**Background**

We sell automation equipment from a catalogue to integrators who build guarded assembly cells. They need a table-mounted four-axis SCARA robot arm to pick, place and press small parts indoors, in dry, clean air, two shifts a day. Our existing controller stands in its own cabinet. It supplies four 200 V servo axes, 24 V and 5 V, and holds the stop circuit.

**Goals**

- Reach 600 mm, vertical stroke 190 mm, payload 6 kg.
- Swing of at least ±115° at the shoulder and ±130° at the elbow.
- With 2 kg on the tool: shoulder 400°/s, elbow 600°/s, lift 1.1 m/s, tool rotation 2,000°/s.
- Return to a taught point within ±0.05 mm.
- Withstand a short vertical force of 375 N at the tool at full reach, and 200 N from a hand leaning on top of the arm.
- Know its position at switch-on without a homing run, as the tool may be inside a fixture.
- Hold the load when power is cut, and let one person lower it with the drives off.
- Bring twelve 24 V signal wires and one 6 mm air line to the outer arm.

**Constraints**

- 1,000 robots a year, at no more than €3,500 each to make, without controller.
- Customers' tables have four M12 bolts on 268 × 212 mm and a 6 mm dowel at the middle of each long side.
- Customers' grippers clamp on a 20 mm h7 shaft end.
- Base within 370 × 270 mm, sockets included but not their plugs; nothing higher than 1,100 mm above the table.
- Mass up to 26 kg, for two people to lift.
- ISO 10218-1 applies.
- We have our own machining, assembly and test floor, and regular suppliers of forgings, castings, extrusions, sheet metal, springs, gears, rubber and plastic parts, coatings, cable sets and electronics.

**Design reasoning**

**What 375 N does at 600 mm**

The payload weighs only 59 N. The short 375 N is the real load: at full reach it tilts the shoulder with 225 N m and the elbow with 112 N m. The arm's own weight adds about 50 N m at the shoulder, by estimate. The joints turn about vertical axes, so gravity asks no torque of their motors, but their bearings and screws take all the tilting.

I make both links 300 mm long. With the elbow at 145° the tool then comes in to 2 × 300 × cos 72.5° = 180 mm from the shoulder.

**Two joints without play**

A planetary gearbox with 3 arcminutes of play would let the tool wander 0.5 mm at 600 mm, five times the 0.1 mm that ±0.05 mm allows. I therefore use strain wave sets, 50:1: size 25 at the shoulder and size 20 at the elbow. Both take the same 400 W servo. Its 6,000 rpm gives 720°/s, and its 1.27 N m gives 63 N m, more than the gears' rated 39 and 25 N m. The amplifiers must limit the peaks to the gears' 98 and 56 N m.

With 2 kg on the tool I estimate 3.4 kg m² about the shoulder at full reach. 98 / 3.4 = 29 rad/s², so 400°/s takes about 0.24 s. With 6 kg it takes about 0.35 s.

The elbow motor could sit in the base and drive through a belt, which would lighten the arm. But the belt's stretch would lie between motor and elbow, and the link would have to be open for it. I put the motor in the outer arm, with the shoulder's drive turned upside down.

One crossed roller bearing per joint takes the tilting. The most loaded shoulder screws are the eight M5 on the inner ring's 65 mm circle: 4 × 275 / (8 × 0.065) = 2.1 kN each, well under their preload of about 10 kN. Hubs are 7075, hard anodised against wear by the seal. Housings are 6061, turned so that all the centring bores come from one chucking.

Each joint has a solid lug running in a curved groove of the link, with urethane pads that meet the groove's end 1° past the working range. The shoulder's lug has 307 mm² in shear at 46 mm radius, so at 6061's shear yield, about 160 MPa, it holds about 2,300 N m. Whether that is enough isn't shown: with 6 kg at 400°/s the arm brings 4.8 × 7² / 2 = 118 J, and the blow on both joints' lugs must be worked out before release. A full-speed runaway would still cost the pads and the reducer.

With the elbow bent to 90°, the tool force twists the inner link with 112 N m. An open channel is easier to cast, but the same walls as a closed box are over 200 times stiffer in twist. The box measures about 122 × 53 mm between wall middles, 4.2 mm thick, which gives 2.0 × 10⁶ mm⁴. The tool sinks 112,500 × 300 × 300 / (27,000 × 2.0 × 10⁶) = 0.2 mm, and the core's openings add something. I accept the sand core.

**One shaft that lifts and turns**

A separate lifting screw beside a splined shaft would need a second guide and a wider nose. A single 20 mm ball screw spline does both jobs, with two rotating nuts on one hollow shaft. The price is coupling: when the spline nut turns, the screw nut must turn with it or the shaft rises or sinks.

The lead is 20 mm, so 375 N needs 375 × 20 / 2π = 1.2 N m at the nut. A 100 W servo gives 0.32 N m, and about three times that for a moment, so I gear it 36 to 54 teeth and it has to give 0.8. At 1.1 m/s the motor runs at 4,950 rpm. Full tool rotation adds 500, still under 6,000.

Tool rotation uses the same servo at 13.5:1. In one belt stage with a 20-tooth pinion the large pulley would be 258 mm across, in an arm 164 mm wide. Two stages, 24 to 90 and 20 to 72 teeth, fit with a countershaft between them.

Shaft and full payload weigh about 69 N. They ask 0.15 N m of the lift motor and 0.02 N m of the rotation motor, so both have 0.32 N m holding brakes. A button on the arm releases both.

**Wires past two joints**

Wires through the joints would need hollow motors and gears, and the €3,500 rules those out. The cell's height leaves room for a 58 mm conduit looping from the base to a cuff on the elbow axis, so that elbow motion only twists the bundle. The loop is highest with the shoulder at ±130°, when the cuffs are 236 mm apart: about 970 mm.

A bent plate carries the cuff, the air fitting, the gripper's socket and the release button, so the cover lifts off without them. The encoders are absolute, and a lithium cell on a board in the base keeps their turn counts.

**Making a thousand a year**

Base, inner link and arm frame are A356 gravity die castings. Sand moulds would need thicker walls and more machining, and pressure dies cost too much at this volume. Gravity casting asks for draft, 1.5 mm of stock on machined faces and a path for feeding metal. So the arm frame has ribs 9 to 12 mm wide, level with the nose's 11 mm floor, leading to its bosses. The base's inside corners have an 11 mm radius, which keeps them within twice the 4.5 mm wall.

The cover is injection moulded in PC-ABS, 3 mm thick, with 3.5° draft on its main walls and 1.5° on the nose tower. A thermoformed one would need separate parts for its screw feet. Sheet parts are laser cut, and most round ones are turned from bar. Servos, gears, bearings, belts, four of the six pulleys, the shaft with its nuts, and the connectors are bought.

**Assembly and service**

Each reducer is built on the bench in three groups: hub with bearing and cup, housing with toothed ring, and motor with wave generator. The shoulder goes into the base as a unit; then come the link, the elbow with its arm frame, and the nose. Each endless belt is laid in slack before its last pulley is lowered into the loop. The cover goes on over the conduit's free end, which is plugged in the base last. A 5 mm gauge sets the zeros.

For service the shaft is run right down, and the cover clears it after 215 mm of lift. The rear plate gives access to the cell. Replacing the lift belt or the wide rotation belt means drawing the shaft out, which I accept for endless belts.

**Check against the brief**

- Reach 600 mm and stroke 190 mm: met, with 300 + 300 and 43 + 147 mm. The bare shaft end comes down to 4 mm above the table, so a long gripper needs the robot on a riser.
- Payload 6 kg: the lift holds its 69 N against 125 N rated; cycles with 6 kg are to be tested.
- Swing: met, ±130° and ±145°, each by itself. With the elbow folded and the shoulder past about 60° the same way, the lowered shaft would meet the base's foot. Past about 73° even the raised one, its end at 194 mm, would meet the 212 mm high base, and further round the arm would hit the conduit. The controller must bar that whole corner.
- Speeds: the motors reach them; cycles with 2 kg are to be tested.
- Two shifts a day: the life of gears, ball screw and flexing wires has still to be calculated for a typical cycle.
- ±0.05 mm: to be tested.
- 375 N at the tool: the shoulder's screws hold it; the whole arm is to be tested.
- 200 N on the arm: to be tested. On the conduit cuff it bends the 3 mm plate with 7 N m. The 25.5 mm left beside the hole would see about 180 MPa, near yield, if the clamped cuff did not help. Either that help is proved by calculation, or the plate must be thicker.
- No homing run: met while the cell lasts; its life is to be tested.
- Holding the load: met while the belts are whole, as the brakes sit on the motors. A torn belt would drop up to 7 kg on a hand, and brakes on the nuts would not catch it while the drives are on and hold them open. So the manual has the shaft run right down or propped before a hand goes between tool and table, and all three belts changed every 8,000 hours, about two years of two shifts; their life is to be tested. Lowering by hand: met while the controller's 24 V is on, and the person must support the load. So that it sinks slowly if the hand slips, the windings of both motors must be shorted whenever the drives are off, which the wiring doesn't include yet: by the amplifiers' dynamic brakes or, if ours have none, by relays in the controller's cabinet. The sinking speed is to be tested.
- Twelve wires and air: met as far as the outer arm; the last stretch to the gripper is the customer's.
- Table bolts, dowels and 20 mm shaft end: met, with 13.5 mm holes on 268 × 212 mm, 6 mm dowel holes midway along the long sides, and 20 mm h7.
- Base: met, 328 × 240 mm with sockets. Height: met, about 970 mm.
- Mass: met by estimate. The budget is 21 kg and the pieces add up to nearer 23; to be weighed.
- ISO 10218-1: to be assessed with the controller. Tool rotation has no hard stop, and the shoulder's are fixed, while the 2011 edition asks for provision for adjustable ones on the main axis: top plate or link must still get it.
- €3,500: not costed. Solid-shaft servos in two sizes, the outside conduit and the shared turned parts serve it.

The shaft runs bare, so this arm is for clean, dry cells only.

design.py (build123d, millimetres) builds the pieces and their assembly, and ends with product, the parts list, where each made piece names the folder of its shop programs. Its other words: bodies: what moves as one, the first standing still; joins: how the copies of a body hold; joints: a tree, each at 0 in the pose drawn; stops: copies that meet at the end of a range; couples: gears, screws, belts and cables; order: each copy with the way it comes from, and how far; show: about six seconds of the product at work; stands: false if it is held, hung or bolted down; mounted: what a wall, door or bench holds; carries: the load of its use; yearly: how many are made in a year; spec: the ratings, loads, sizes and flows of such a product; drives: what moves each axis; tools: tool points with their payload; harnesses: wires and cables with their ends, holds and runs, cut to length. Part 1 of 3:

FILE: design.py
"""Four-axis SCARA robot, 600 mm reach, 190 mm stroke, 6 kg, for a guarded cell."""

import math
from dataclasses import dataclass
from functools import cache

from build123d import *


# ---------------------------------------------------------------- axes
INNER_LENGTH = 300
OUTER_LENGTH = 300
ELBOW_ANGLE = -12
J1_RANGE, J2_RANGE, J4_RANGE = 130, 145, 360
OVERTRAVEL, LIFT_OVERTRAVEL = 1, 2  # degrees and mm from the end of a range to its buffer
LIFT_UP, LIFT_DOWN = 43, 147  # the working stroke
LIFT_STOPS = [-LIFT_DOWN - LIFT_OVERTRAVEL, LIFT_UP + LIFT_OVERTRAVEL]
PAYLOAD = 6  # kg
LIFT_PEAK, HAND_FORCE = 375, 200  # N

# ---------------------------------------------------------------- shop standards
PITCH = {3: 0.5, 4: 0.7, 5: 0.8, 6: 1}
CLEARANCE = {3: 3.4, 4: 4.5, 5: 5.5, 6: 6.6}
COUNTERBORE = {4: 8, 5: 9.5}
DRILL_PAST = 2  # drilled hole under a blind thread
PLAY = 0.03  # off the diameter of a pilot
CLOSE_PLAY = 0.015  # g6, in the bore of a bearing or a gear
LEAD_IN = 0.5
STOCK = 1.5  # on the machined faces of castings
DRAFT = 2  # inside castings
THIN, PANEL, THICK = 1.52, 2.28, 3.04  # sheet gauges
BOARD_T, STANDOFF_H, STANDOFF_D, CLINCH_D = 1.6, 8, 4.2, 5.4

# ---------------------------------------------------------------- base
FOOT_X, FOOT_W, FOOT_H, FOOT_EDGE = (-102, 200), 240, 16, 2
BOLT_D, BOLTS = 13.5, [(x, y) for x in (-88, 180) for y in (-106, 106)]  # M12 clearance, ISO 273
DOWEL_D, DOWEL_DEPTH, DOWELS = 6, 9, [(46, -106), (46, 106)]
BASE_X, BASE_W, BASE_H, BASE_DRAFT = (-75, 188), 184, 205, 1
BASE_MID = sum(BASE_X) / 2
BASE_WALL, BASE_CORNER = 4.5, 11  # the inside radius keeps the corners within twice the wall
LEDGE_Z, LEDGE_T, LEDGE_X, LEDGE_GAP = 193, 7, (-66.5, 179.5), 132  # two ledges carry the top plate
TOP_SCREWS = [(BASE_MID + x, y) for x in (-106, 0, 106) for y in (-74, 74)]
TOP_X, TOP_W, TOP_Z, TOP_R, TOP_EDGE = (-72, 185), 178, 212, 3, 0.8
SPIGOT_X, SPIGOT_W, SPIGOT_R, SPIGOT_PLAY, TOP_THREAD = (-67, 180), 168, 12, 0.1, 11
TOP_POCKET_X, TOP_POCKET_W = (70, 176), 128
RING_D, RING_H = 112, 5
BASE_CUFF_X = 139
FLOOR_Z, FLOOR_X, FLOOR_W, FLOOR_R = 5, (-78, 191), 190, 9  # rebate of the bottom plate
FLOOR_THREAD = 10
FLOOR_SCREWS = [(BASE_MID + x, y) for x in (-127, 127) for y in (-87.5, 87.5)]
REAR_X, WINDOW_Z, WINDOW_W, WINDOW_H, WINDOW_RIM = 190, 105, 108, 116, 14
REAR_SCREWS = [(u, v) for u in (-61, 61) for v in (-62, 0, 62)]
SOCKET_AT, SOCKET_CUT, SOCKET_PITCH = (0, 25), (66, 35), (83, 32)  # heavy-duty size 10B
AIR_INLET_AT, USER_INLET_AT, BASE_EARTH_AT = (34, -25), (0, -25), (-34, -25)
BATTERY_BOARD, BATTERY_BOARD_X = (76, 96), 138
CELL_AT, CELL_PEGS = (17, 26), [(6, -2.75), (-6, -49.2)]  # AA holder

# ---------------------------------------------------------------- inner link, from its seat on J1
LINK_Z = TOP_Z + RING_H + 1
SHOULDER_R, ELBOW_R = 55.5, 73
LINK_UNDER, LINK_TOP, LINK_SEAT = 5, 66, 67
LINK_DRAFT = 1
LINK_WALL, LINK_FLOOR, RIB_T = 4.5, 17, 4
LINK_PLATE_Z, LINK_BELLY, LINK_BOSS_THREAD, HEAD_LAND = 9, 4, 8, 12
LINK_WINDOWS = [(-INNER_LENGTH, 76), (-115, 40)]  # x and diameter of the core's two openings
LINK_BOSSES = [(x, side * y) for x, y in ((-88, 20), (-INNER_LENGTH - 34, 34)) for side in (-1, 1)]
LINK_PLATE_INSET, LINK_PLATE_END = 17, -78
CAP_D, CAP_BORE, CAP_T, CAP_DEPTH, CAP_BEAD_Z, CAP_BEAD = 98, 94, 2, 10, 7, 0.4
CAP_GROOVE, CAP_CATCH, CAP_BARBS, CAP_BARB_ANGLE = (CAP_BORE + 1.2, 2), CAP_BEAD_Z - 0.5, 4, 10
PLUG_HOLE, PLUG_HEAD = 22, 26.5

# ---------------------------------------------------------------- stops and zero slots
# At J1 and J2 a solid lug with a urethane pad on each end runs in a curved groove of the link.
STOP_LUG, STOP_GROOVE = (41.5, 51), (39.5, 52.5)  # radii
STOP_ARC, STOP_H, STOP_CORNER = 40, 12, 2.5
STOP_PAD = (8, 3, 10)  # across the groove, thick, high
# An axis is at zero when a 5 mm gauge enters the slots on both sides of its joint; at J4 the gauge lies on the shaft's flat,
# and at J3 between the lower collar and the nut cover.
ZERO_W, ZERO_DEPTH = 5, 2
SHOULDER_ZERO, ARM_ZERO, ELBOW_ZERO, ROLL_ZERO = (50, 59), (78, 88), (78, 96), (28, 38)  # from and to, behind the axis

# ---------------------------------------------------------------- outer arm, from its underside on J2
ARM_GAP = 5
ARM_Z = LINK_Z + LINK_SEAT + ARM_GAP
NOSE_X = -OUTER_LENGTH
BAND_X, BAND_HALF, BAND_R = (-362, 85), (67, 82), (45, 55)  # nose, rear
BAND_H, BAND_DRAFT, LIP_T, SEAM = 54, 1, 3, 0.4
LIP_Z = BAND_H - LIP_T
FRAME_WALL, PAD_Z, NOSE_FLOOR, ELBOW_BOSS_D = 4, 44, 11, 108
FEED_W, BRANCH_W = 12, 9  # low ribs, level with the nose's floor, feed the bosses as the casting freezes; the M4 bosses take the narrow ones
COVER_X, COVER_R, COVER_DRAFT, COVER_TOP = (-355, 80), (36, 45), 3.5, 283
COVER_WALL, COVER_SCREW_Z = 3, 30
LUG_Y, LUG_H, LUG_SCREW = (-12, 12), 19, 12  # two lugs take the rear screws
COVER_INSET, PANEL_INSET = 12, 3  # from the band's side
PANEL_X = (-246, -231, -15, 3)  # the raised side panel and its two bevels
SLOPE_X, SLOPE_ANGLE, SLOPE_CROWN, COVER_EDGE = -193, 38.5, 75, 5
TOWER_TOP, TOWER_X, TOWER_W, TOWER_DRAFT, TOWER_BLEND, TOWER_HOLE = 251, (-330, -238), 60, 1.5, 4, 48
AIR_X, BUTTON_X = -122, -72
BEZEL_D, BEZEL_H, BEZEL_SINK, PANEL_HOLE = 45, 9, 4.5, 16.2
ROOF_PLAY = 2  # round the cuff and the bezels, on the diameter
CUFF_D, CUFF_H, CUFF_THREAD, CUFF_SPIGOT, CUFF_BORE = 72, 51, 50, 15, 40
CUFF_HOLE = CUFF_THREAD + 0.5
CONDUIT_D, CONDUIT_BORE, BUNDLE_D = 58, 44, 19

# ---------------------------------------------------------------- shaft, from its tool end
SHAFT_D, SHAFT_LENGTH, TOOL_Z = 20, 543, 151
SHAFT_BORE, LEAD = 14, 20
GROOVES_FROM, GROOVE_LEADS, GROOVE_DEPTH, CREST_R = 74, 22, 1.1, 6.3
UPPER_COLLAR, LOWER_COLLAR, TOOL_RING = (45, 16), (50, 18), (28, 13)  # diameter, height
COLLAR_SLIT, COLLAR_SCREW_X, COLLAR_SEAT, COLLAR_THREAD = 1.5, 15.5, 5, 8.5
SHAFT_TOP_D = 17  # under the root of the ball grooves, which all run out here
TRACK_R, TRACK_DEPTH, TRACK_ANGLES = 1.6, 0.6, (15, 165, 195, 345)  # the straight grooves
SHAFT_CLIPS = {SHAFT_TOP_D: (16.2, 1), SHAFT_D: (19, 1.2)}  # DIN 471: diameter of the groove, thickness of the ring
CLIP_RECESS = (29, 2.5)  # in the outer face of each collar
UPPER_CUSHION, LOWER_CUSHION, CUSHION_SINK = (42, 20), (36, 8), 3  # diameter and height; the lower one is let into the nut cover
FLAT, TOOL_FLAT, TOOL_FLAT_Z = 0.5, 1, (18, 48)  # depths of the set screws' flats
DOG_SCREW, DOG_POINT = (5, 8), (3.5, 2.5)  # ISO 4028: diameter and length
KNURL_TEETH, KNURL_DEPTH = 96, 0.2

# ---------------------------------------------------------------- reducers, from the output face toward the motor
HUB_PILOT, HUB_PILOT_H = 30, 4
HUB_PIN_D, HUB_PIN_L, HUB_PIN_AT, HUB_PIN_PLAY = 5, 16, (22.5, 0), 0.02  # a dowel clocks the link on each hub
SEAL_Z, SEAL_W = 12, 8
BEARING_Z, BEARING_W, BEARING_SEAT = 20, 15, 5
CASE_Z = BEARING_Z + BEARING_W
CUP_Z, SKIRT_Z, CASE_END, MOTOR_Z = 37, 46, 79.5, 89.5
SHIM_T = 0.15
HUB_END = CUP_Z - SHIM_T
HUB_SINK, FLANGE_PILOT_H, GENERATOR_END = 7, 6, 74
LINK_THREAD, CUP_THREAD, BEARING_THREAD = 10, 11, 10.5  # depths
HUB_GAP, BEARING_LAND = 1, 4.5
KEY_W, KEY_L, KEY_Z = 5, 12, 67.5


@dataclass(frozen=True)
class Reducer:
    """A strain wave cup set with its crossed roller bearing and the sizes of the pieces round it."""

    size: int
    rated: int
    peak: int
    teeth_d: float
    spline_d: float
    spline_w: float
    spline_pcd: float
    cup_length: float
    boss_d: float
    boss_bore: float
    boss_t: float
    boss_pcd: float
    screw: int
    screw_l: int
    bearing_bore: float
    bearing_d: float
    roller_pcd: float
    inner_pcd: float
    outer_pcd: float
    bearing_screw: int
    hub_d: float
    seal_d: float
    case_d: float
    pilot_d: float  # passes the long axis of the wave generator
    flange_d: float
    flange_pcd: float
    link_screw: int
    link_angles: tuple
    ratio: int = 50

    @property
    def spline_z(self):
        return CUP_Z + self.cup_length

    @property
    def flange_thread(self):
        return self.screw_l - (MOTOR_Z - CASE_END) + 2.5

    link_screws = property(lambda self: at_angles(self.inner_pcd, self.link_angles))
    inner_screws = property(lambda self: circle_of(self.inner_pcd, 8, 22.5))
    outer_screws = property(lambda self: circle_of(self.outer_pcd, 8, 22.5))
    cup_screws = property(lambda self: circle_of(self.boss_pcd, 8))
    spline_screws = property(lambda self: circle_of(self.spline_pcd, 12, 15))
    flange_screws = property(lambda self: circle_of(self.flange_pcd, 4))


J1 = Reducer(size=25, rated=39, peak=98, teeth_d=63.5, spline_d=85, spline_w=10, spline_pcd=75, cup_length=21.8,
             boss_d=40, boss_bore=20, boss_t=5.3, boss_pcd=30, screw=4, screw_l=20,
             bearing_bore=55, bearing_d=120, roller_pcd=85, inner_pcd=65, outer_pcd=105, bearing_screw=5,
             hub_d=80, seal_d=95, case_d=94, pilot_d=64, flange_d=88, flange_pcd=75,
             link_screw=4, link_angles=tuple(45 * k + a for k in range(8) for a in (-7.5, 7.5)))
J2 = Reducer(size=20, rated=25, peak=56, teeth_d=50.8, spline_d=70, spline_w=7.5, spline_pcd=62, cup_length=21.3,
             boss_d=32, boss_bore=16, boss_t=4.3, boss_pcd=24, screw=3, screw_l=16,
             bearing_bore=35, bearing_d=95, roller_pcd=66, inner_pcd=45, outer_pcd=83, bearing_screw=4,
             hub_d=60, seal_d=75, case_d=75, pilot_d=56, flange_d=81, flange_pcd=67,
             link_screw=5, link_angles=tuple(45 * k for k in range(1, 8)))


@dataclass(frozen=True)
class Servo:
    """An AC servo of a standard frame: face on z = 0, body toward +z, shaft toward -z, sockets on +y."""

    frame: float
    length: float
    encoder: float
    ear: float
    pilot: float
    pilot_h: float
    pcd: float
    screw: int
    shaft: float
    shaft_l: float
    sockets: float
    brake: float = 0


LARGE = Servo(frame=60, length=78, encoder=22, ear=7, pilot=50, pilot_h=3, pcd=70, screw=5, shaft=14, shaft_l=30, sockets=22)
SMALL = Servo(frame=40, length=60, encoder=20, ear=5, pilot=30, pilot_h=2.5, pcd=46, screw=4, shaft=8, shaft_l=25, sockets=16, brake=35)
SOCKET_OUT = 7  # a servo's two sockets, from its side
SHOULDER_Z = MOTOR_Z - LARGE.pilot_h - 0.5

# ---------------------------------------------------------------- nuts and belt drives
NUT_SEAT_D, NUT_SEAT_H, NUT_FLANGE_D, NUT_FLANGE_T, NUT_PCD = 52, 12, 70, 7, 60
NUT_D, NUT_FACE_PCD = 40, 31
SPLINE_SEAT_Z, SPLINE_FACE_Z, NUT_COVER_H = 1, 38, 9
SCREW_SEAT_Z = 108
TOWER_BORE, TOWER_SEAT, TOWER_SCREWS_R, TOWER_ANGLES = 80, 4, 46, (75, 145, 215, 285)
HOUSING_D, HOUSING_BORE, HOUSING_FOOT_D, HOUSING_FOOT_T, HOUSING_ROOF = 74, 66, 104, 6, 9
BELT_WINDOW = (58, 22, 7)
LOW_BELT_Z, HIGH_BELT_Z = 23.5, 82
BELT_PITCH, BELT_BACK, BELT_LAND = 3, 0.8, 0.38  # 3GT
BELT_TOOTH = [(0.33, 1.07), (0.76, 0.66), (0.92, 0)]  # half a tooth: along the belt, below the land; drawn in facets
GAP_DEPTH, GAP_RADII, GAP_OFFSET = 1.14, (0.85, 1.52, 0.25), 0.61  # 3GT groove: radii of floor, flank and tip; the flank's centre lies across the middle
PULLEY_HUB_L, PULLEY_FLANGE_T, PULLEY_SIDE_PLAY = 7.5, 1.2, 1.3


@dataclass(frozen=True)
class Belt:
    """An endless toothed belt from a large pulley at the origin to a small one on +x."""

    large: int
    small: int
    teeth: int
    width: float

    @property
    def centres(self):
        r1, r2, c = pitch_radius(self.large), pitch_radius(self.small), self.teeth * BELT_PITCH / 2
        for _ in range(20):
            a = math.asin((r1 - r2) / c)
            c = (self.teeth * BELT_PITCH - r1 * (math.pi + 2 * a) - r2 * (math.pi - 2 * a)) / (2 * math.cos(a))
        return c


def pitch_radius(teeth):
    return teeth * BELT_PITCH / (2 * math.pi)


LIFT_BELT = Belt(large=54, small=36, teeth=92, width=9)
ROLL_BELT = Belt(large=72, small=20, teeth=150, width=15)
INPUT_BELT = Belt(large=90, small=24, teeth=105, width=9)  # 39 N a strand keeps it taut at peak torque: 68 N on the motor's shaft
J3_X = NOSE_X + LIFT_BELT.centres
COUNTER_X = NOSE_X + ROLL_BELT.centres
J4_X = COUNTER_X + INPUT_BELT.centres
COUNTER_D, COUNTER_Z, COUNTER_FLAT_L = 10, (7, 88), (9, 21)
COUNTER_BEARING_D, COUNTER_BEARING_W, COUNTER_BEARINGS_Z = 26, 8, (36, 55)
COUNTER_BOSS_D, COUNTER_LIP_D, COUNTER_SEAT_D = 34, 22, COUNTER_BEARING_D + 0.02  # H7: the outer rings slide in, with retaining compound
COUNTER_JOURNAL_D, COUNTER_END_D = COUNTER_D + 0.01, COUNTER_D - 0.01  # m5 under the bearings, g6 under the pulleys
COUNTER_SLOTS, COUNTER_FLANGE, COUNTER_FLANGE_T = [(x, y) for x in (-10, 10) for y in (-35, 35)], (38, 86), 6
SLOT_TRAVEL = 5
POST_FLATS, POST_H, POST_STUD, POST_THREAD = 12.7, 53, 10, 10
POSTS = [(x, y) for x in (-20, 20) for y in (-40, 40)]
PLATE_Z = PAD_Z + POST_H
PLATE_X, PLATE_W, PLATE_LIP, TENSION_DROP = (-30, 34), 96, 18, 8

# ---------------------------------------------------------------- duct plate and stay
DUCT_TOP, DUCT_X, DUCT_W, DUCT_FOOT = 277, (-150, 47), 76, 18.5
DUCT_SCREWS = [(59, -30), (59, 30)]
STAY_X, STAY_Y, STAY_W, STAY_FOOT, STAY_HEAD = -127, 50, 46, 17, 28
STAY_SCREWS = [(STAY_X + x, 60.5) for x in (-14, 14)]
STAY_TOP_SCREWS = [(STAY_X + x, 30) for x in (-14, 14)]
BRAKE_BOARD, BRAKE_BOARD_Z, TIE_Z, ARM_EARTH_Z = (44, 64), 146, 212, 225
USER_Z, USER_HEAD, USER_TAIL, USER_WINDOW = 198, 15, 10, 24  # the socket for the gripper's wires, behind a hole in the cover's back

UP = (Align.CENTER, Align.CENTER, Align.MIN)
DOWN = (Align.CENTER, Align.CENTER, Align.MAX)
FLIP = Rot(180, 0, 0)


# ================================================================ sketches and features
def circle_of(pcd, count, start=0):
    return at_angles(pcd, [start + 360 * k / count for k in range(count)])


def at_angles(pcd, angles):
    return [(pcd / 2 * math.cos(math.radians(a)), pcd / 2 * math.sin(math.radians(a))) for a in angles]


def corners(length, width):
    return [(x * length / 2, y * width / 2) for x in (-1, 1) for y in (-1, 1)]


def shifted(points, dx, dy=0):
    return [(x + dx, y + dy) for x, y in points]


def on_top(points, z):
    """Places on a face that looks up."""
    return [Pos(x, y, z) for x, y in points]


def under(points, z):
    """Places on a face that looks down."""
    return [Pos(x, y, z) * FLIP for x, y in points]


def board_holes(size):
    return corners(size[0] - 9, size[1] - 9)


def slope_of(angle):
    return math.tan(math.radians(angle))


def chamfered(profile):
    """The points of a half section; a third number on a corner is its chamfer."""
    points = []
    for before, corner, after in zip(profile[-1:] + profile, profile, profile[1:] + profile[:1]):
        here = Vector(*corner[:2])
        ends = [here + (Vector(*p[:2]) - here).normalized() * corner[2] for p in (before, after)] if len(corner) > 2 else [here]
        points += [(p.X, p.Y) for p in ends]
    return points


def half_section(profile):
    """A sketch of (radius, z) corners, to revolve about z."""
    with BuildSketch(Plane.XZ) as section:
        with BuildLine():
            Polyline(*chamfered(profile), close=True)
        make_face()
    return section.sketch


def ring_profile(bore, outside, height, edge=LEAD_IN):
    return [(bore / 2, 0, edge), (outside / 2, 0, edge), (outside / 2, height, edge), (bore / 2, height, edge)]


def oblong(span, width, radius, z=0, y=0):
    """A rounded rectangle from one x to another."""
    with BuildSketch(Plane.XY.offset(z)) as sketch:
        with Locations((sum(span) / 2, y)):
            RectangleRounded(span[1] - span[0], width, radius)
    return sketch.sketch


def inset(span, by):
    return span[0] + by, span[1] - by


def bore(places, d, depth):
    with Locations(*places):
        Cylinder(d / 2, depth, align=DOWN, mode=Mode.SUBTRACT)


def seat(places, d, depth):
    """A bore with a lead-in."""
    bore(places, d, depth)
    with Locations(*places):
        Cone(d / 2, d / 2 + LEAD_IN, LEAD_IN, align=DOWN, mode=Mode.SUBTRACT)


def tap(places, d, depth):
    """A blind thread with its drilled hole."""
    bore(places, d, depth)
    bore(places, d - PITCH[d], depth + DRILL_PAST)


def cast_boss(places, d, height, blend=3):
    """A drafted boss, d across at its free end, blended into the face that it stands on."""
    foot = d / 2 + height * slope_of(DRAFT)
    with BuildPart() as boss:
        with BuildSketch(Plane.XZ) as section:
            Polygon((0, -1), (foot + blend, -1), (foot + blend, 0), (foot, 0), (d / 2, height), (0, height), align=None)
            fillet(section.vertices().sort_by_distance((foot, 0, 0))[0], blend)
        revolve(axis=Axis.Z)
    with Locations(*places):
        add(boss.part)


def cast_rib(start, end, root, crest, thick=RIB_T):
    """A drafted rib between two points of the plan, so thick at half its height."""
    way, lean, blend = Vector(*end) - Vector(*start), abs(crest - root) * slope_of(1) / 2, 2
    flank = [(thick / 2 + lean + blend, root - math.copysign(1, crest - root)), (thick / 2 + lean + blend, root), (thick / 2 + lean, root), (thick / 2 - lean, crest)]
    with BuildSketch(Plane(origin=start, x_dir=(-way.Y, way.X, 0), z_dir=way)) as section:
        with BuildLine():
            Polyline(*flank, *[(-u, z) for u, z in flank[::-1]], close=True)
        make_face()
        fillet(section.vertices().sort_by_distance((0, root, 0))[:2], blend)
    extrude(section.sketch, amount=way.length, dir=way.normalized())


def zero_slot(place, span):
    with BuildSketch(Plane(place)) as slot:
        with Locations((sum(span) / 2, 0)):
            SlotCenterToCenter(span[1] - span[0], ZERO_W)
    extrude(slot.sketch, amount=-ZERO_DEPTH, mode=Mode.SUBTRACT)


def ring_sector(radii, half, beyond=0, corner=0):
    """The part of a ring within so many degrees of -x, and so many mm beyond."""
    far, apex = 3 * radii[1], beyond / math.sin(math.radians(half))
    with BuildSketch(mode=Mode.PRIVATE) as sector:
        Circle(radii[1])
        Circle(radii[0], mode=Mode.SUBTRACT)
        Polygon(*shifted([(0, 0), *at_angles(2 * far, [180 + half * k / 2 for k in range(-2, 3)])], apex), align=None, mode=Mode.INTERSECT)
        if corner:
            fillet(sector.vertices(), corner)
    return sector.sketch


def stop_lug(stock=0):
    return ring_sector(inset(STOP_LUG, -stock), STOP_ARC / 2, stock, stock)


def stop_groove(swing, corner=STOP_CORNER):
    """The way of a stop lug and its pads."""
    return ring_sector(STOP_GROOVE, swing + OVERTRAVEL + STOP_ARC / 2, STOP_PAD[1], corner)


def bent_strip(plane, path, thickness):
    """The section of a sheet along its middle line, bent at an inner radius of one thickness."""
    with BuildSketch(plane) as section:
        with BuildLine():
            FilletPolyline(*path, radius=1.5 * thickness)
        trace(line_width=thickness)
    return section.sketch


# ================================================================ base
REAR = Plane(origin=(REAR_X, 0, WINDOW_Z), x_dir=(0, 1, 0), z_dir=(1, 0, 0))
REAR_PLATE = (WINDOW_W + 2 * WINDOW_RIM, WINDOW_H + 2 * WINDOW_RIM)
BATTERY_STANDOFFS = shifted(board_holes(BATTERY_BOARD), BATTERY_BOARD_X)
SOCKET_SCREWS = shifted(corners(*SOCKET_PITCH), *SOCKET_AT)


@cache
def base_room():
    with BuildPart() as room:
        wall = BASE_WALL - (FOOT_H + STOCK) * slope_of(BASE_DRAFT)
        extrude(oblong(inset(BASE_X, wall), BASE_W - 2 * wall, BASE_CORNER, -STOCK), amount=LEDGE_Z - LEDGE_T + STOCK, taper=BASE_DRAFT)
        fillet(room.edges().group_by(Axis.Z)[-1], 3)
    return room.part


@cache
def base_casting():
    with BuildPart() as base:
        with BuildSketch(Plane.XY.offset(FOOT_H)):
            with Locations((BASE_MID, 0)):
                Rectangle(BASE_X[1] - BASE_X[0], BASE_W)
        extrude(amount=BASE_H + STOCK - FOOT_H, taper=BASE_DRAFT)
        fillet([e for e in base.edges() if abs(e.tangent_at(0).Z) > 0.9], 3)
        extrude(oblong(FOOT_X, FOOT_W, 5, FOOT_H), amount=-FOOT_H - STOCK, taper=DRAFT)  # the dies part under the foot's rounded edge
        fillet(base.edges().filter_by_position(Axis.Z, FOOT_H - 0.1, FOOT_H + 0.1), FOOT_EDGE)
        # rim of the rear window
        with BuildSketch(REAR.offset(-7)):
            RectangleRounded(REAR_PLATE[0] + 1, REAR_PLATE[1] + 1, 7)
        extrude(amount=7 + STOCK, taper=DRAFT)
        add(base_room(), mode=Mode.SUBTRACT)
        with BuildSketch(REAR.offset(STOCK)):
            RectangleRounded(WINDOW_W, WINDOW_H, 8)
        extrude(amount=-14, taper=DRAFT, mode=Mode.SUBTRACT)
        # mouth between and above the ledges
        extrude(oblong(inset(SPIGOT_X, 1), SPIGOT_W - 2, SPIGOT_R, BASE_H + STOCK), amount=LEDGE_Z - BASE_H, taper=DRAFT, mode=Mode.SUBTRACT)
        extrude(oblong(inset(LEDGE_X, STOCK), LEDGE_GAP - 2 * STOCK, SPIGOT_R, LEDGE_Z + STOCK), amount=-LEDGE_T - 2 * STOCK, taper=DRAFT, mode=Mode.SUBTRACT)
        # the foot is cored out between its bolt pads
        channels = [oblong(span, 15, 6, -STOCK, y) for span in ((-73, 35), (57, 165)) for y in (-107, 107)] + [oblong((-96, -82), 182, 6, -STOCK)]
        for channel in channels:
            extrude(channel, amount=FOOT_H + STOCK - 6, taper=5, mode=Mode.SUBTRACT)
        fillet(base.edges().filter_by_position(Axis.Z, FOOT_H - 6.1, FOOT_H - 5.9), 3)
    return base.part


def make_base():
    with BuildPart() as base:
        add(base_casting())
        split(bisect_by=Plane.XY)
        split(bisect_by=Plane.XY.offset(BASE_H), keep=Keep.BOTTOM)
        extrude(oblong(FLOOR_X, FLOOR_W, FLOOR_R), amount=FLOOR_Z, mode=Mode.SUBTRACT)
        extrude(oblong(SPIGOT_X, SPIGOT_W, SPIGOT_R, LEDGE_Z), amount=BASE_H - LEDGE_Z, mode=Mode.SUBTRACT)
        extrude(oblong(LEDGE_X, LEDGE_GAP, SPIGOT_R, LEDGE_Z), amount=-2 * LEDGE_T, mode=Mode.SUBTRACT)
        with BuildSketch(REAR):
            Rectangle(REAR_PLATE[0] + 4, REAR_PLATE[1] + 4)
        extrude(amount=2 * STOCK, mode=Mode.SUBTRACT)
        bore(under(BOLTS, 0), BOLT_D, FOOT_H)
        bore(under(DOWELS, 0), DOWEL_D, DOWEL_DEPTH)
        bore(under(DOWELS, 0), DOWEL_D - 0.2, DOWEL_DEPTH + DRILL_PAST)
        tap(under(FLOOR_SCREWS, FLOOR_Z), 4, FLOOR_THREAD)
        bore(on_top(TOP_SCREWS, LEDGE_Z), CLEARANCE[6], LEDGE_T + 1)
        bore([REAR.location * p for p in on_top(REAR_SCREWS, 0)], 4, 12)
    return base.part


def reducer_seat(j, place):
    """Cuts the way of the hub, the seats of seal and bearing, and the threads of the bearing screws."""
    bore([place * Pos(0, 0, BEARING_Z)], j.hub_d + 2 * HUB_GAP, BEARING_Z + STOCK)
    bore([place * Pos(0, 0, BEARING_Z + 2 * BEARING_SEAT)], j.bearing_d + 2 * BEARING_LAND, BEARING_SEAT)
    seat([place * Pos(0, 0, BEARING_Z + BEARING_SEAT)], j.bearing_d, BEARING_SEAT)
    seat([place * Pos(0, 0, BEARING_Z)], j.seal_d, BEARING_Z - SEAL_Z)
    tap([place * p for p in on_top(j.outer_screws, BEARING_Z)], j.bearing_screw, BEARING_THREAD)


def make_stop_pad():
    with BuildPart() as pad:
        Box(*STOP_PAD)
    return pad.part


STOP_PADS = [Rot(0, 0, 180 + side * STOP_ARC / 2) * Pos(sum(STOP_GROOVE) / 2, side * STOP_PAD[1] / 2, (HUB_GAP - STOP_H) / 2) for side in (-1, 1)]
SHOULDER = Pos(0, 0, LINK_Z) * FLIP


def make_top_plate():
    with BuildPart() as plate:
        extrude(oblong(TOP_X, TOP_W, TOP_R, BASE_H), amount=TOP_Z - BASE_H)
        chamfer(plate.edges().filter_by(Plane.XY), TOP_EDGE)
        with Locations((0, 0, TOP_Z)):
            Cylinder(RING_D / 2, RING_H, align=UP)
        chamfer(plate.edges().group_by(Axis.Z)[-1], TOP_EDGE)
        extrude(oblong(inset(SPIGOT_X, SPIGOT_PLAY / 2), SPIGOT_W - SPIGOT_PLAY, SPIGOT_R, LEDGE_Z), amount=BASE_H - LEDGE_Z)
        chamfer(plate.edges().group_by(Axis.Z)[0], LEAD_IN)
        extrude(oblong(TOP_POCKET_X, TOP_POCKET_W, 12, LEDGE_Z), amount=BASE_H - LEDGE_Z, mode=Mode.SUBTRACT)
        reducer_seat(J1, SHOULDER)
        tap(under(TOP_SCREWS, LEDGE_Z), 6, TOP_THREAD)
        extrude(Pos(0, 0, TOP_Z + RING_H) * stop_lug(), amount=STOP_H, dir=(0, 0, 1))
        zero_slot(Pos(0, 0, TOP_Z + RING_H), SHOULDER_ZERO)
        seat([Pos(BASE_CUFF_X, 0, TOP_Z)], CUFF_HOLE, TOP_Z - BASE_H)
    return plate.part


def make_bottom_plate():
    with BuildPart() as plate:
        extrude(oblong(inset(FLOOR_X, 0.5), FLOOR_W - 1, FLOOR_R), amount=PANEL)
        bore(on_top(FLOOR_SCREWS, PANEL), CLEARANCE[4], PANEL)
        bore(on_top(BATTERY_STANDOFFS, PANEL), STANDOFF_D, PANEL)
    return plate.part


def make_connector_plate():
    with BuildPart() as plate:
        with BuildSketch():
            RectangleRounded(*REAR_PLATE, 6)
            with Locations(SOCKET_AT):
                RectangleRounded(*SOCKET_CUT, 2, mode=Mode.SUBTRACT)
        extrude(amount=PANEL)
        bore(on_top(REAR_SCREWS, PANEL), CLEARANCE[4], PANEL)
        bore(on_top(SOCKET_SCREWS, PANEL), CLINCH_D, PANEL)
        bore(on_top([AIR_INLET_AT, USER_INLET_AT], PANEL), PANEL_HOLE, PANEL)
        bore(on_top([BASE_EARTH_AT], PANEL), 4, PANEL)
    return plate.part


def make_board(size):
    with BuildPart() as board:
        with BuildSketch():
            Rectangle(*size)
        extrude(amount=BOARD_T)
        bore(on_top(board_holes(size), BOARD_T), 3.2, BOARD_T)
    return board.part


def make_battery_board():
    with BuildPart() as board:
        add(make_board(BATTERY_BOARD))
        bore(on_top(shifted(CELL_PEGS, *CELL_AT), BOARD_T), 2.6, BOARD_T)
    return board.part


def make_brake_board():
    return make_board(BRAKE_BOARD)


# ================================================================ inner link
ELBOW_AT = (-INNER_LENGTH, 0)


def link_plan(by, z):
    """The link's outline, drawn in by so much."""
    lean = math.asin((ELBOW_R - SHOULDER_R) / INNER_LENGTH)
    r1, r2 = SHOULDER_R - by, ELBOW_R - by
    a, b = (r1 * math.sin(lean), r1 * math.cos(lean)), (r2 * math.sin(lean) - INNER_LENGTH, r2 * math.cos(lean))
    with BuildSketch(Plane.XY.offset(z)) as plan:
        with BuildLine():
            ThreePointArc((a[0], -a[1]), (r1, 0), a)
            Line(a, b)
            ThreePointArc(b, (-INNER_LENGTH - r2, 0), (b[0], -b[1]))
            Line((b[0], -b[1]), (a[0], -a[1]))
        make_face()
    return plan.sketch


@cache
def link_room():
    """The hollow that the sand core leaves, down through its two openings."""
    floor, ceiling = LINK_PLATE_Z + LINK_BELLY, LINK_TOP - LINK_WALL
    with BuildPart() as room:
        extrude(link_plan(LINK_WALL - 0.3, floor), amount=ceiling - floor, taper=LINK_DRAFT)
        with Locations((0, 0, floor)):
            Cone(SHOULDER_R - 0.6, SHOULDER_R - 3, ceiling - floor, align=UP, mode=Mode.SUBTRACT)
        with BuildSketch(Plane.XY.offset(LINK_TOP)):
            with Locations((15, 0)):
                Rectangle(94, 2 * ELBOW_R)
        extrude(amount=-LINK_TOP, taper=DRAFT, mode=Mode.SUBTRACT)
        fillet([e for e in room.edges() if abs(e.tangent_at(0).Z) < 0.5 or e.center().X > -40], 2.5)
    with BuildPart() as inside:  # the elbow's pad with its gussets, and the bosses of the plate's screws
        pad = LINK_SEAT - LINK_FLOOR - STOCK
        cast_boss(under([ELBOW_AT], ceiling), 2 * (STOP_GROOVE[1] + RIB_T), ceiling - pad)
        for root, tip in zip(*(shifted(at_angles(2 * r, range(90, 271, 45)), *ELBOW_AT) for r in (STOP_GROOVE[1], ELBOW_R - 3))):
            cast_rib(root, tip, ceiling, pad + 1)
        cast_boss(on_top(LINK_BOSSES, floor), 10, LINK_BOSS_THREAD + 1)
    with BuildPart() as core:
        add(room.part)
        add(inside.part, mode=Mode.SUBTRACT)
        for x, d in LINK_WINDOWS:
            with Locations((x, 0, LINK_PLATE_Z)):
                Cone(d / 2, d / 2 + LINK_BELLY * slope_of(DRAFT), LINK_BELLY, align=UP)
    return core.part


@cache
def link_body():
    with BuildPart() as well:  # the shoulder screws lie in this well
        with Locations((0, 0, LINK_FLOOR + STOCK)):
            Cone(CAP_BORE / 2 - 3, CAP_BORE / 2 - 1, LINK_TOP - LINK_FLOOR - STOCK, align=UP)
        fillet(well.edges().group_by(Axis.Z)[0], 3)
    with BuildPart() as recess:  # takes the plate and its screws
        extrude(link_plan(LINK_WALL - 0.5, LINK_UNDER), amount=LINK_PLATE_Z - LINK_UNDER, taper=10)
        fillet(recess.edges().group_by(Axis.Z)[-1], 2)
    with BuildPart() as link:
        extrude(link_plan(0, LINK_UNDER), amount=LINK_TOP - LINK_UNDER, taper=LINK_DRAFT)
        fillet(link.edges().group_by(Axis.Z)[-1], 3)
        add(recess.part, mode=Mode.SUBTRACT)
        with Locations((0, 0, -STOCK)):
            Cone(SHOULDER_R - 0.9, SHOULDER_R - 0.4, LINK_PLATE_Z + STOCK, align=UP)
        with Locations((-INNER_LENGTH, 0, LINK_TOP)):
            Cone(SHOULDER_R, SHOULDER_R - 1, LINK_SEAT + STOCK - LINK_TOP, align=UP)
        add(well.part, mode=Mode.SUBTRACT)
    return link.part


def make_inner_link():
    """A closed box, which takes the twist of the bent arm."""
    with BuildPart() as link:
        add(link_body())
        add(link_room(), mode=Mode.SUBTRACT)
        split(bisect_by=Plane.XY)
        split(bisect_by=Plane.XY.offset(LINK_SEAT), keep=Keep.BOTTOM)
        # seat of the cap
        bore([Pos(0, 0, LINK_TOP)], CAP_D, CAP_T)
        bore([Pos(0, 0, LINK_TOP)], CAP_BORE, CAP_DEPTH)
        bore([Pos(0, 0, LINK_TOP - CAP_BEAD_Z + CAP_GROOVE[1] / 2)], *CAP_GROOVE)
        # seats of the two hubs and their screws
        bore([Pos(0, 0, LINK_FLOOR + 2 * STOCK)], J1.inner_pcd + HEAD_LAND, 2 * STOCK)
        bore([Pos(*ELBOW_AT, LINK_SEAT - LINK_FLOOR)], J2.inner_pcd + HEAD_LAND, 2 * STOCK)
        seat([FLIP, Pos(*ELBOW_AT, LINK_SEAT)], HUB_PILOT, LINK_FLOOR)
        bore(under(J1.link_screws, 0), CLEARANCE[J1.link_screw], LINK_FLOOR)
        bore(on_top(shifted(J2.link_screws, *ELBOW_AT), LINK_SEAT), CLEARANCE[J2.link_screw], LINK_FLOOR)
        seat([FLIP * Pos(*HUB_PIN_AT), Pos(*ELBOW_AT, LINK_SEAT) * Pos(*HUB_PIN_AT)], HUB_PIN_D + HUB_PIN_PLAY, LINK_FLOOR)
        extrude(stop_groove(J1_RANGE), amount=STOP_H, dir=(0, 0, 1), mode=Mode.SUBTRACT)
        extrude(Pos(*ELBOW_AT, LINK_SEAT) * stop_groove(J2_RANGE), amount=STOP_H, dir=(0, 0, -1), mode=Mode.SUBTRACT)
        zero_slot(FLIP, SHOULDER_ZERO)
        zero_slot(Pos(*ELBOW_AT, LINK_TOP), ELBOW_ZERO)
        tap(under(LINK_BOSSES, LINK_PLATE_Z), 4, LINK_BOSS_THREAD)
    return link.part


def make_link_plate():
    with BuildPart() as plate:
        with BuildSketch() as outline:
            add(link_plan(LINK_PLATE_INSET, 0))
            with Locations((LINK_PLATE_END, 0)):
                Rectangle(INNER_LENGTH, 2 * ELBOW_R, align=(Align.MIN, Align.CENTER), mode=Mode.SUBTRACT)
            fillet(outline.vertices().group_by(Axis.X)[-1], 8)
        extrude(amount=THIN)
        bore(on_top(LINK_BOSSES, THIN), CLEARANCE[4], THIN)
    return plate.part


def make_link_cap():  # flush with the link's top
    """Its barbs are ramped both ways: a finger in the plug's hole pulls it off."""
    skirt, edge, lead = CAP_BORE / 2 - 0.2, CAP_D / 2 - 0.2, CAP_BEAD_Z + 1
    crest = CAP_BORE / 2 + CAP_BEAD
    with BuildPart() as cap:
        revolve(half_section([(PLUG_HOLE / 2, 0), (PLUG_HOLE / 2, -CAP_T), (skirt - 1.6, -CAP_T, 0.4), (skirt - 1.4, 1 - CAP_DEPTH), (skirt - 0.3, 1 - CAP_DEPTH),
                              (skirt, -CAP_CATCH), (skirt + 0.05, -CAP_T), (edge, -CAP_T), (edge, 0)]), Axis.Z)
        barb = half_section([(crest - 1, -lead - 0.5), (crest, -CAP_BEAD_Z), (crest, -CAP_CATCH), (crest - 1, 1 - CAP_CATCH)])
        for k in range(CAP_BARBS):
            revolve(Rot(0, 0, 360 * (k + 0.5) / CAP_BARBS - CAP_BARB_ANGLE / 2) * barb, Axis.Z, CAP_BARB_ANGLE)
    return cap.part


# ================================================================ outer arm
def band_half(x):
    return BAND_HALF[0] + (BAND_HALF[1] - BAND_HALF[0]) * (x - BAND_X[0]) / (BAND_X[1] - BAND_X[0])


def both_sides(points):
    return [(x, -y) for x, y in points] + points[::-1]


def band_plan(by, z):
    """The band's outline, drawn in by so much."""
    with BuildSketch(Plane.XY.offset(z)) as plan:
        Polygon(*both_sides([(x, band_half(x) - by) for x in inset(BAND_X, by)]), align=None)
        fillet(plan.vertices().group_by(Axis.X)[0], BAND_R[0] - by)
        fillet(plan.vertices().group_by(Axis.X)[-1], BAND_R[1] - by)
    return plan.sketch


COVER_SCREWS, COVER_RESTS = (both_sides([(x, band_half(x) - 9.8)]) for x in (-272, 22))
LUG_SCREWS = [Pos(COVER_X[1], y, LIP_Z) * Rot(0, 90 - COVER_DRAFT, 0) * Pos(-LUG_SCREW, 0) for y in LUG_Y]
USER_WINDOW_AT = Pos(COVER_X[1] - (USER_Z - USER_WINDOW - LIP_Z) * slope_of(COVER_DRAFT), 0, USER_Z) * Rot(0, 90, 0)


@cache
def cover_body(wall=0):
    """The cover's outside, or with a wall the room in it."""
    front, rear = inset(COVER_X, wall)
    stations = [(front, COVER_INSET), (PANEL_X[0] + wall / 4, COVER_INSET), (PANEL_X[1] + wall / 4, PANEL_INSET),
                (PANEL_X[2] - wall / 4, PANEL_INSET), (PANEL_X[3] - wall / 4, COVER_INSET), (rear, COVER_INSET)]
    ridge = Plane(origin=(SLOPE_X, 0, COVER_TOP), x_dir=(0, 1, 0), z_dir=(1, 0, slope_of(SLOPE_ANGLE)))
    with BuildPart() as tower:
        drop = TOWER_TOP - 2 * BAND_H
        grow = 2 * (drop * slope_of(TOWER_DRAFT) - wall)
        with BuildSketch(Plane.XY.offset(TOWER_TOP - drop)):
            with Locations((sum(TOWER_X) / 2, 0)):
                SlotOverall(TOWER_X[1] - TOWER_X[0] + grow, TOWER_W + grow)
        extrude(amount=drop - wall, taper=TOWER_DRAFT)
        fillet(tower.edges().group_by(Axis.Z)[-1], 1 if wall else 2.5)
    with BuildPart() as body:
        with BuildSketch(Plane.XY.offset(LIP_Z)):
            Polygon(*both_sides([(x, band_half(x) - by - wall) for x, by in stations]), align=None)
        extrude(amount=COVER_TOP - wall - LIP_Z)
        draft([f for f in body.faces() if abs(f.normal_at().Z) < 0.1], Plane.XY.offset(LIP_Z), COVER_DRAFT)
        for (x, _), radius in zip(stations, (COVER_R[0] - wall, 6 + wall, 9 - wall, 9 - wall, 6 + wall, COVER_R[1] - wall)):
            fillet([e for e in body.edges() if abs(e.tangent_at(0).Z) > 0.9 and abs(e.vertices().sort_by(Axis.Z)[0].X - x) < 0.01], radius)
        with BuildSketch(ridge):  # the crowned slope
            Rectangle(2 * SLOPE_CROWN - 10, 2 * SLOPE_CROWN)
            with Locations((0, SLOPE_CROWN)):
                Rectangle(2 * SLOPE_CROWN - 10, 2 * SLOPE_CROWN)
            with Locations((0, -SLOPE_CROWN)):
                Circle(SLOPE_CROWN - wall, mode=Mode.SUBTRACT)
        extrude(amount=OUTER_LENGTH, both=True, mode=Mode.SUBTRACT)
        roof = [f for f in body.faces() if f.normal_at().Z > 0.5]
        fillet([e for f in roof for e in f.edges()], COVER_EDGE - wall)
        add(tower.part)
        fillet(body.edges(Select.NEW), TOWER_BLEND + wall)
    return body.part


@cache
def cover_moulding():
    """The cover as it leaves the mould; the sprue stands where the air fitting's opening is cut afterwards."""
    with BuildPart() as cover:
        extrude(band_plan(0, LIP_Z), amount=LIP_T)
        fillet(cover.edges().group_by(Axis.Z)[-1], 2.2)
        add(cover_body())
        add(cover_body(COVER_WALL), mode=Mode.SUBTRACT)
        with Locations(*under(COVER_SCREWS + COVER_RESTS, LIP_Z)):  # feet; the front ones take M4 inserts
            Cone(5.15, 5, LIP_Z - PAD_Z, align=UP)
        bore(under(COVER_SCREWS + COVER_RESTS, PAD_Z), 5, 8)
        for x, z, d in ((NOSE_X, TOWER_TOP, TOWER_HOLE), (BUTTON_X, COVER_TOP, BEZEL_D + ROOF_PLAY), (0, COVER_TOP, CUFF_D + ROOF_PLAY)):
            with Locations((x, 0, z)):
                Cone(d / 2, d / 2 + 0.1, COVER_WALL, align=DOWN, mode=Mode.SUBTRACT)
    return cover.part


def make_cover():
    with BuildPart() as cover:
        add(cover_moulding())
        bore([Pos(AIR_X, 0, COVER_TOP)], BEZEL_D + ROOF_PLAY, COVER_WALL)
        bore(LUG_SCREWS, CLEARANCE[4], COVER_WALL)
        bore([USER_WINDOW_AT], USER_WINDOW, 2 * COVER_WALL)
    return cover.part


ELBOW = Pos(0, 0, -ARM_GAP)
RIM_Z = LIP_Z - SEAM
RIB_Y = POSTS[1][1]
POST_PLACES = shifted(POSTS, J3_X) + shifted(POSTS, J4_X)
COUNTER_SCREWS = shifted(COUNTER_SLOTS, COUNTER_X)
TOWER_SCREWS = at_angles(2 * TOWER_SCREWS_R, TOWER_ANGLES)
FRAME_PADS = [(POST_PLACES, 6, 12), (COUNTER_SCREWS + shifted(TOWER_SCREWS, NOSE_X), 5, 12), (DUCT_SCREWS + STAY_SCREWS, 4, 10)]  # places, thread, depth

@cache
def frame_casting():
    with BuildPart() as room:
        extrude(band_plan(FRAME_WALL, RIM_Z), amount=FRAME_WALL - RIM_Z, taper=BAND_DRAFT + 0.5)
        fillet(room.edges().group_by(Axis.Z)[0], 3)
    with BuildPart() as frame:
        extrude(band_plan(0, RIM_Z), amount=-RIM_Z, taper=BAND_DRAFT)
        fillet(frame.edges().group_by(Axis.Z)[0], 2)
        add(room.part, mode=Mode.SUBTRACT)
        # elbow boss, nose floor and tower, ribs and pads
        cast_boss([FLIP], ELBOW_BOSS_D, ARM_GAP - HUB_GAP + STOCK, 2)
        extrude(Pos(0, 0, HUB_GAP - ARM_GAP - STOCK) * stop_lug(STOCK + 0.5), amount=STOP_H, dir=(0, 0, -1), taper=DRAFT)
        cast_boss([Pos(0, 0, FRAME_WALL)], J2.bearing_d + 8, BEARING_Z + BEARING_SEAT - ARM_GAP + STOCK - FRAME_WALL)
        wall, lean = TOWER_BORE / 2 - STOCK, (PAD_Z - NOSE_FLOOR) * slope_of(DRAFT)
        cast_boss([Pos(NOSE_X, 0, FRAME_WALL)], TOWER_BORE, NOSE_FLOOR - FRAME_WALL)
        tower = half_section([(wall - lean, 2), (wall + 4.5 + lean, 2), (wall + 4.5, PAD_Z + STOCK), (wall, PAD_Z + STOCK)])
        revolve(Pos(NOSE_X, 0) * Rot(0, 0, TOWER_ANGLES[0]) * tower, Axis((NOSE_X, 0, 0), (0, 0, 1)), TOWER_ANGLES[-1] - TOWER_ANGLES[0])
        for y in (-RIB_Y, RIB_Y):
            ends = (NOSE_X + 11, y), (-22, y)
            cast_rib(*ends, FRAME_WALL, NOSE_FLOOR, FEED_W)
            cast_rib(*ends, NOSE_FLOOR, 20)
        for places, width in ((COVER_SCREWS + COVER_RESTS, FEED_W), (STAY_SCREWS, BRANCH_W)):
            for x, y in places:
                cast_rib((x, math.copysign(RIB_Y, y)), (x, y), FRAME_WALL, NOSE_FLOOR, width)
        for place in DUCT_SCREWS:
            cast_rib((0, 0), place, FRAME_WALL, NOSE_FLOOR, BRANCH_W)
        for places, thread, _ in FRAME_PADS:
            cast_boss(on_top(places, FRAME_WALL), 2 * thread + 1, PAD_Z + STOCK - FRAME_WALL)
        for x, y in COVER_SCREWS + COVER_RESTS:
            with BuildSketch(Plane.XY.offset(2)):
                with Locations((x, y + math.copysign(0.5, y))):
                    RectangleRounded(15, 15.5, 3.5)
            extrude(amount=PAD_Z - 2, taper=DRAFT)
        for y in LUG_Y:
            extrude(oblong((BAND_X[1] - 19, BAND_X[1] - 2), 15, 3, 2, y), amount=RIM_Z - 2, taper=DRAFT)
            extrude(oblong((BAND_X[1] - 17, COVER_X[1] - COVER_WALL), 11, 2, RIM_Z, y), amount=LUG_H, taper=COVER_DRAFT)
        for d, z in ((J2.seal_d, SEAL_Z), (J2.bearing_d, BEARING_Z)):
            with Locations((0, 0, z - ARM_GAP + STOCK)):
                Cone(d / 2 - 2, d / 2 - 1.3, BEARING_Z, align=UP, mode=Mode.SUBTRACT)
    return frame.part


def make_arm_frame():
    with BuildPart() as frame:
        add(frame_casting())
        split(bisect_by=Plane.XY.offset(HUB_GAP - ARM_GAP))
        reducer_seat(J2, ELBOW)
        extrude(Pos(0, 0, HUB_GAP - ARM_GAP) * stop_lug(), amount=STOP_H, dir=(0, 0, -1))
        zero_slot(FLIP, ARM_ZERO)
        seat(under([(NOSE_X, 0)], 0), NUT_FLANGE_D + 1, SPLINE_SEAT_Z)
        seat(under([(NOSE_X, 0)], SPLINE_SEAT_Z), NUT_SEAT_D, NOSE_FLOOR)
        bore(under(shifted(NUT_SCREWS, NOSE_X), 0), 4, NOSE_FLOOR)
        bore([Pos(NOSE_X, 0, PAD_Z + STOCK)], HOUSING_FOOT_D + 2, STOCK)
        seat([Pos(NOSE_X, 0, PAD_Z)], TOWER_BORE, TOWER_SEAT)
        bore(LUG_SCREWS, 4, LUG_H)
        bore(on_top(COVER_SCREWS, PAD_Z), CLEARANCE[4], PAD_Z)
        bore(under(COVER_SCREWS, 0), COUNTERBORE[4], COVER_SCREW_Z)
        for places, thread, depth in FRAME_PADS:
            bore(on_top(places, PAD_Z + STOCK), 2 * thread + 2, STOCK)
            tap(on_top(places, PAD_Z), thread, depth)
    return frame.part


def bezel_profile():
    r, hole, sink = BEZEL_D / 2, PANEL_HOLE / 2, 9.5
    return [(hole, 0, 0.3), (r, 0, LEAD_IN), (r, BEZEL_H, 0.8), (sink, BEZEL_H, 0.3), (sink, BEZEL_H - BEZEL_SINK), (hole, BEZEL_H - BEZEL_SINK)]


def make_bezel():
    with BuildPart() as bezel:
        revolve(half_section(bezel_profile()), Axis.Z)
    return bezel.part


# ================================================================ shaft
TRACKS = at_angles(SHAFT_D + 2 * (TRACK_R - TRACK_DEPTH), TRACK_ANGLES)


def straight_grooves(length):
    with Locations(*TRACKS):
        Cylinder(TRACK_R, 2 * length, mode=Mode.SUBTRACT)


def clip_groove(d, seat_z, side):
    """Corners of a circlip's groove, on that side of the collar's seat."""
    groove, thickness = SHAFT_CLIPS[d]
    low, high = sorted((seat_z, seat_z + side * (thickness + 0.1)))
    return [(d / 2, low), (groove / 2, low), (groove / 2, high), (d / 2, high)]


def make_shaft():
    """Hollow ball screw spline: four starts of ball groove, crossed by two pairs of straight grooves."""
    r, hole, step, last = SHAFT_D / 2, SHAFT_BORE / 2, LEAD / 4, GROOVES_FROM + GROOVE_LEADS * LEAD
    with BuildSketch() as section:
        # one diameter above and below the arm, as the whole length runs through the nuts
        RectangleRounded(SHAFT_D - 2 * GROOVE_DEPTH, SHAFT_D - 2 * GROOVE_DEPTH, CREST_R)  # the ball tracks are drawn as waves
    with BuildPart() as pitch:
        add(Solid.extrude_linear_with_rotation(section.face(), (0, 0, 0), (0, 0, step), 90))
        straight_grooves(2 * step)
        Hole(SHAFT_BORE / 2)
    with BuildPart() as tool_end:
        groove = clip_groove(SHAFT_D, GROOVES_FROM - LOWER_COLLAR[1] + CLIP_RECESS[1], -1)
        revolve(half_section([(hole, 0), (r, 0, LEAD_IN), *groove, (r, GROOVES_FROM), (hole, GROOVES_FROM)]), Axis.Z)
        straight_grooves(GROOVES_FROM + step)  # they run out through this end, which enters the spline nut first
        add(Pos(0, 0, GROOVES_FROM) * pitch.part)
        with Locations((0, r, TOOL_FLAT_Z[0])):  # the gripper's flat, and the hole of the tool ring's screw
            Box(SHAFT_D, 2 * TOOL_FLAT, TOOL_FLAT_Z[1] - TOOL_FLAT_Z[0], align=UP, mode=Mode.SUBTRACT)
        bore([TOOL_RING_SCREW], DOG_POINT[0] + 0.1, TOOL_RING[0] / 2)
    with BuildPart() as top_end:
        groove = clip_groove(SHAFT_TOP_D, SHAFT_LENGTH - CLIP_RECESS[1], 1)
        revolve(half_section([(hole, last), (SHAFT_TOP_D / 2, last), *groove, (SHAFT_TOP_D / 2, SHAFT_LENGTH, 0.3), (hole, SHAFT_LENGTH)]), Axis.Z)
        add(Pos(0, 0, last - step) * pitch.part)
    flanks = pitch.faces() - pitch.faces().filter_by(Plane.XY)
    middle = [Pos(0, 0, GROOVES_FROM + k * step) * face for k in range(1, 4 * GROOVE_LEADS - 1) for face in flanks]
    return Solid(Shell([*tool_end.faces().sort_by(Axis.Z)[:-1], *middle, *top_end.faces().sort_by(Axis.Z)[1:]]))


def make_shaft_clip(d):  # backs a collar against the blow of its stop
    groove, thickness = SHAFT_CLIPS[d]
    r = groove / 2
    with BuildPart() as clip:
        with BuildSketch():
            with Locations((0, 0.4)):
                Circle(r + 2.1)
            with Locations((-3, -r - 1.6), (3, -r - 1.6)):
                Circle(2)
                Circle(0.9, mode=Mode.SUBTRACT)
            Circle(r, mode=Mode.SUBTRACT)
            Rectangle(2.4, groove, align=(Align.CENTER, Align.MAX), mode=Mode.SUBTRACT)
        extrude(amount=thickness)
    return clip.part


def collar_profile(d, height, shaft):
    recess, floor = CLIP_RECESS[0] / 2, height - CLIP_RECESS[1]
    return [(shaft / 2, 0, LEAD_IN), (d / 2, 0, 1), (d / 2, height, 1), (recess, height, 0.3), (recess, floor), (shaft / 2, floor)]


def make_collar(d, height, shaft):
    with BuildPart() as collar:
        revolve(half_section(collar_profile(d, height, shaft)), Axis.Z)
        # slit and clamp screw
        Box(d, COLLAR_SLIT, height, align=(Align.MIN, Align.CENTER, Align.MIN), mode=Mode.SUBTRACT)
        screw = collar_screw(height)
        bore([screw * Pos(0, 0, d)], COUNTERBORE[4], d)
        bore([screw], CLEARANCE[4], COLLAR_SEAT)
        tap([screw], 4, COLLAR_SEAT + COLLAR_THREAD)
    return collar.part


def collar_screw(height):
    return Pos(COLLAR_SCREW_X, -COLLAR_SEAT, height / 2) * Rot(90, 0, 0)


def make_upper_collar():
    return make_collar(*UPPER_COLLAR, SHAFT_TOP_D)


def make_lower_collar():
    d, height = LOWER_COLLAR
    with BuildPart() as collar:
        add(make_collar(d, height, SHAFT_D))
        with BuildSketch():  # straight knurl
            with PolarLocations(d / 2, KNURL_TEETH):
                RegularPolygon(KNURL_DEPTH, 4)
        extrude(amount=height, mode=Mode.SUBTRACT)
    return collar.part


TOOL_RING_PROFILE = ring_profile(SHAFT_D, *TOOL_RING, 0.8)
TOOL_RING_SCREW = Pos(0, TOOL_RING[0] / 2, TOOL_RING[1] / 2) * Rot(-90, 0, 0)


def make_tool_ring():
    """Keeps a gripper, which clamps on the shaft's 20 h7 end above it, from sliding off; its screw's dog point pins it to the shaft."""
    with BuildPart() as ring:
        revolve(half_section(TOOL_RING_PROFILE), Axis.Z)
        bore([TOOL_RING_SCREW], DOG_SCREW[0], TOOL_RING[0] / 2)
    return ring.part


def make_cushion(d, height):
    with BuildPart() as cushion:
        revolve(half_section(ring_profile(SHAFT_D + 1, d, height, 0.3)), Axis.Z)
    return cushion.part


# ================================================================ conduit fittings and panel parts
def make_cuff():
    with BuildPart() as cuff:
        revolve(half_section([(CUFF_BORE / 2, -CUFF_SPIGOT, 1), (CUFF_THREAD / 2, -CUFF_SPIGOT, 1), (CUFF_THREAD / 2, 0), (CUFF_D / 2, 0, 1), (CUFF_D / 2, CUFF_H, 1),
                              (CONDUIT_D / 2, CUFF_H, 1), (CONDUIT_D / 2, 12), (CUFF_BORE / 2, 12, 1)]), Axis.Z)
    return cuff.part


def make_cable_bush():  # a pull on the bundle seats its flange on the cuff
    hole, r = BUNDLE_D / 2, CUFF_BORE / 2 + 0.5
    with BuildPart() as bush:
        revolve(half_section([(hole, -2, 3), (r + 3, -2), (r + 3, 0), (r, 0), (r, 12, 1.5), (hole, 12, 1.5)]), Axis.Z)
    return bush.part


def make_hexagon(flats, height, hole):
    with BuildPart() as nut:
        with BuildSketch():
            RegularPolygon(flats / 2, 6, major_radius=False)
            Circle(hole / 2, mode=Mode.SUBTRACT)
        extrude(amount=height)
    return nut.part


AIR_HEAD, AIR_TAIL = 20, 20


def make_air_fitting():
    """Bulkhead push-in union for 6 mm tube, M16 x 1."""
    with BuildPart() as fitting:
        with BuildSketch():
            RegularPolygon(11, 6, major_radius=False)
        extrude(amount=AIR_HEAD - 2)
        revolve(half_section([(0, 0), (12.5, 0), (12.5, AIR_HEAD - 7), (11, AIR_HEAD - 3.5), (9, AIR_HEAD - 2), (0, AIR_HEAD - 2)]), Axis.Z, mode=Mode.INTERSECT)
        revolve(half_section([(0, -AIR_TAIL), (8, -AIR_TAIL, 0.6), (8, 1), (6, 1), (6, AIR_HEAD, 1), (0, AIR_HEAD)]), Axis.Z)
        bore([Pos(0, 0, AIR_HEAD)], 4, AIR_HEAD + AIR_TAIL)
        bore([Pos(0, 0, AIR_HEAD), Pos(0, 0, -AIR_TAIL) * FLIP], 6.1, 15)
    return fitting.part


USER_CONTACTS = circle_of(6, 9) + circle_of(2.4, 3)


def make_user_socket():
    """M12 panel socket, IEC 61076-2-101, 12 poles; its shell takes the cable's screen."""
    with BuildPart() as socket:
        add(make_hexagon(18, 4, 12))
        revolve(half_section([(0, -USER_TAIL), (8, -USER_TAIL, 0.8), (8, 4), (7.5, 4), (7.5, USER_HEAD, LEAD_IN), (6, USER_HEAD, LEAD_IN), (6, USER_HEAD - 9),
                              (4.1, USER_HEAD - 9), (4.1, USER_HEAD - 1), (0, USER_HEAD - 1)]), Axis.Z)
        bore(on_top(USER_CONTACTS, USER_HEAD), 0.8, 6)
    return socket.part


BUTTON_DEPTH = 33


def make_button_body():
    with BuildPart() as body:
        revolve(half_section([(0, 7 - BUTTON_DEPTH), (7, 7 - BUTTON_DEPTH), (7, -15), (8, -15), (8, 0), (9, 0), (9, 2, LEAD_IN), (6.05, 2), (6.05, -8), (0, -8)]), Axis.Z)
        with Locations((-4, 0, -BUTTON_DEPTH), (4, 0, -BUTTON_DEPTH)):
            Box(0.5, 2.8, 7, align=UP)
    return body.part


def make_button():
    with BuildPart() as button:
        revolve(half_section([(0, -5.5), (6, -5.5), (6, 2.3, 0.3), (0, 2.3)]), Axis.Z)
    return button.part
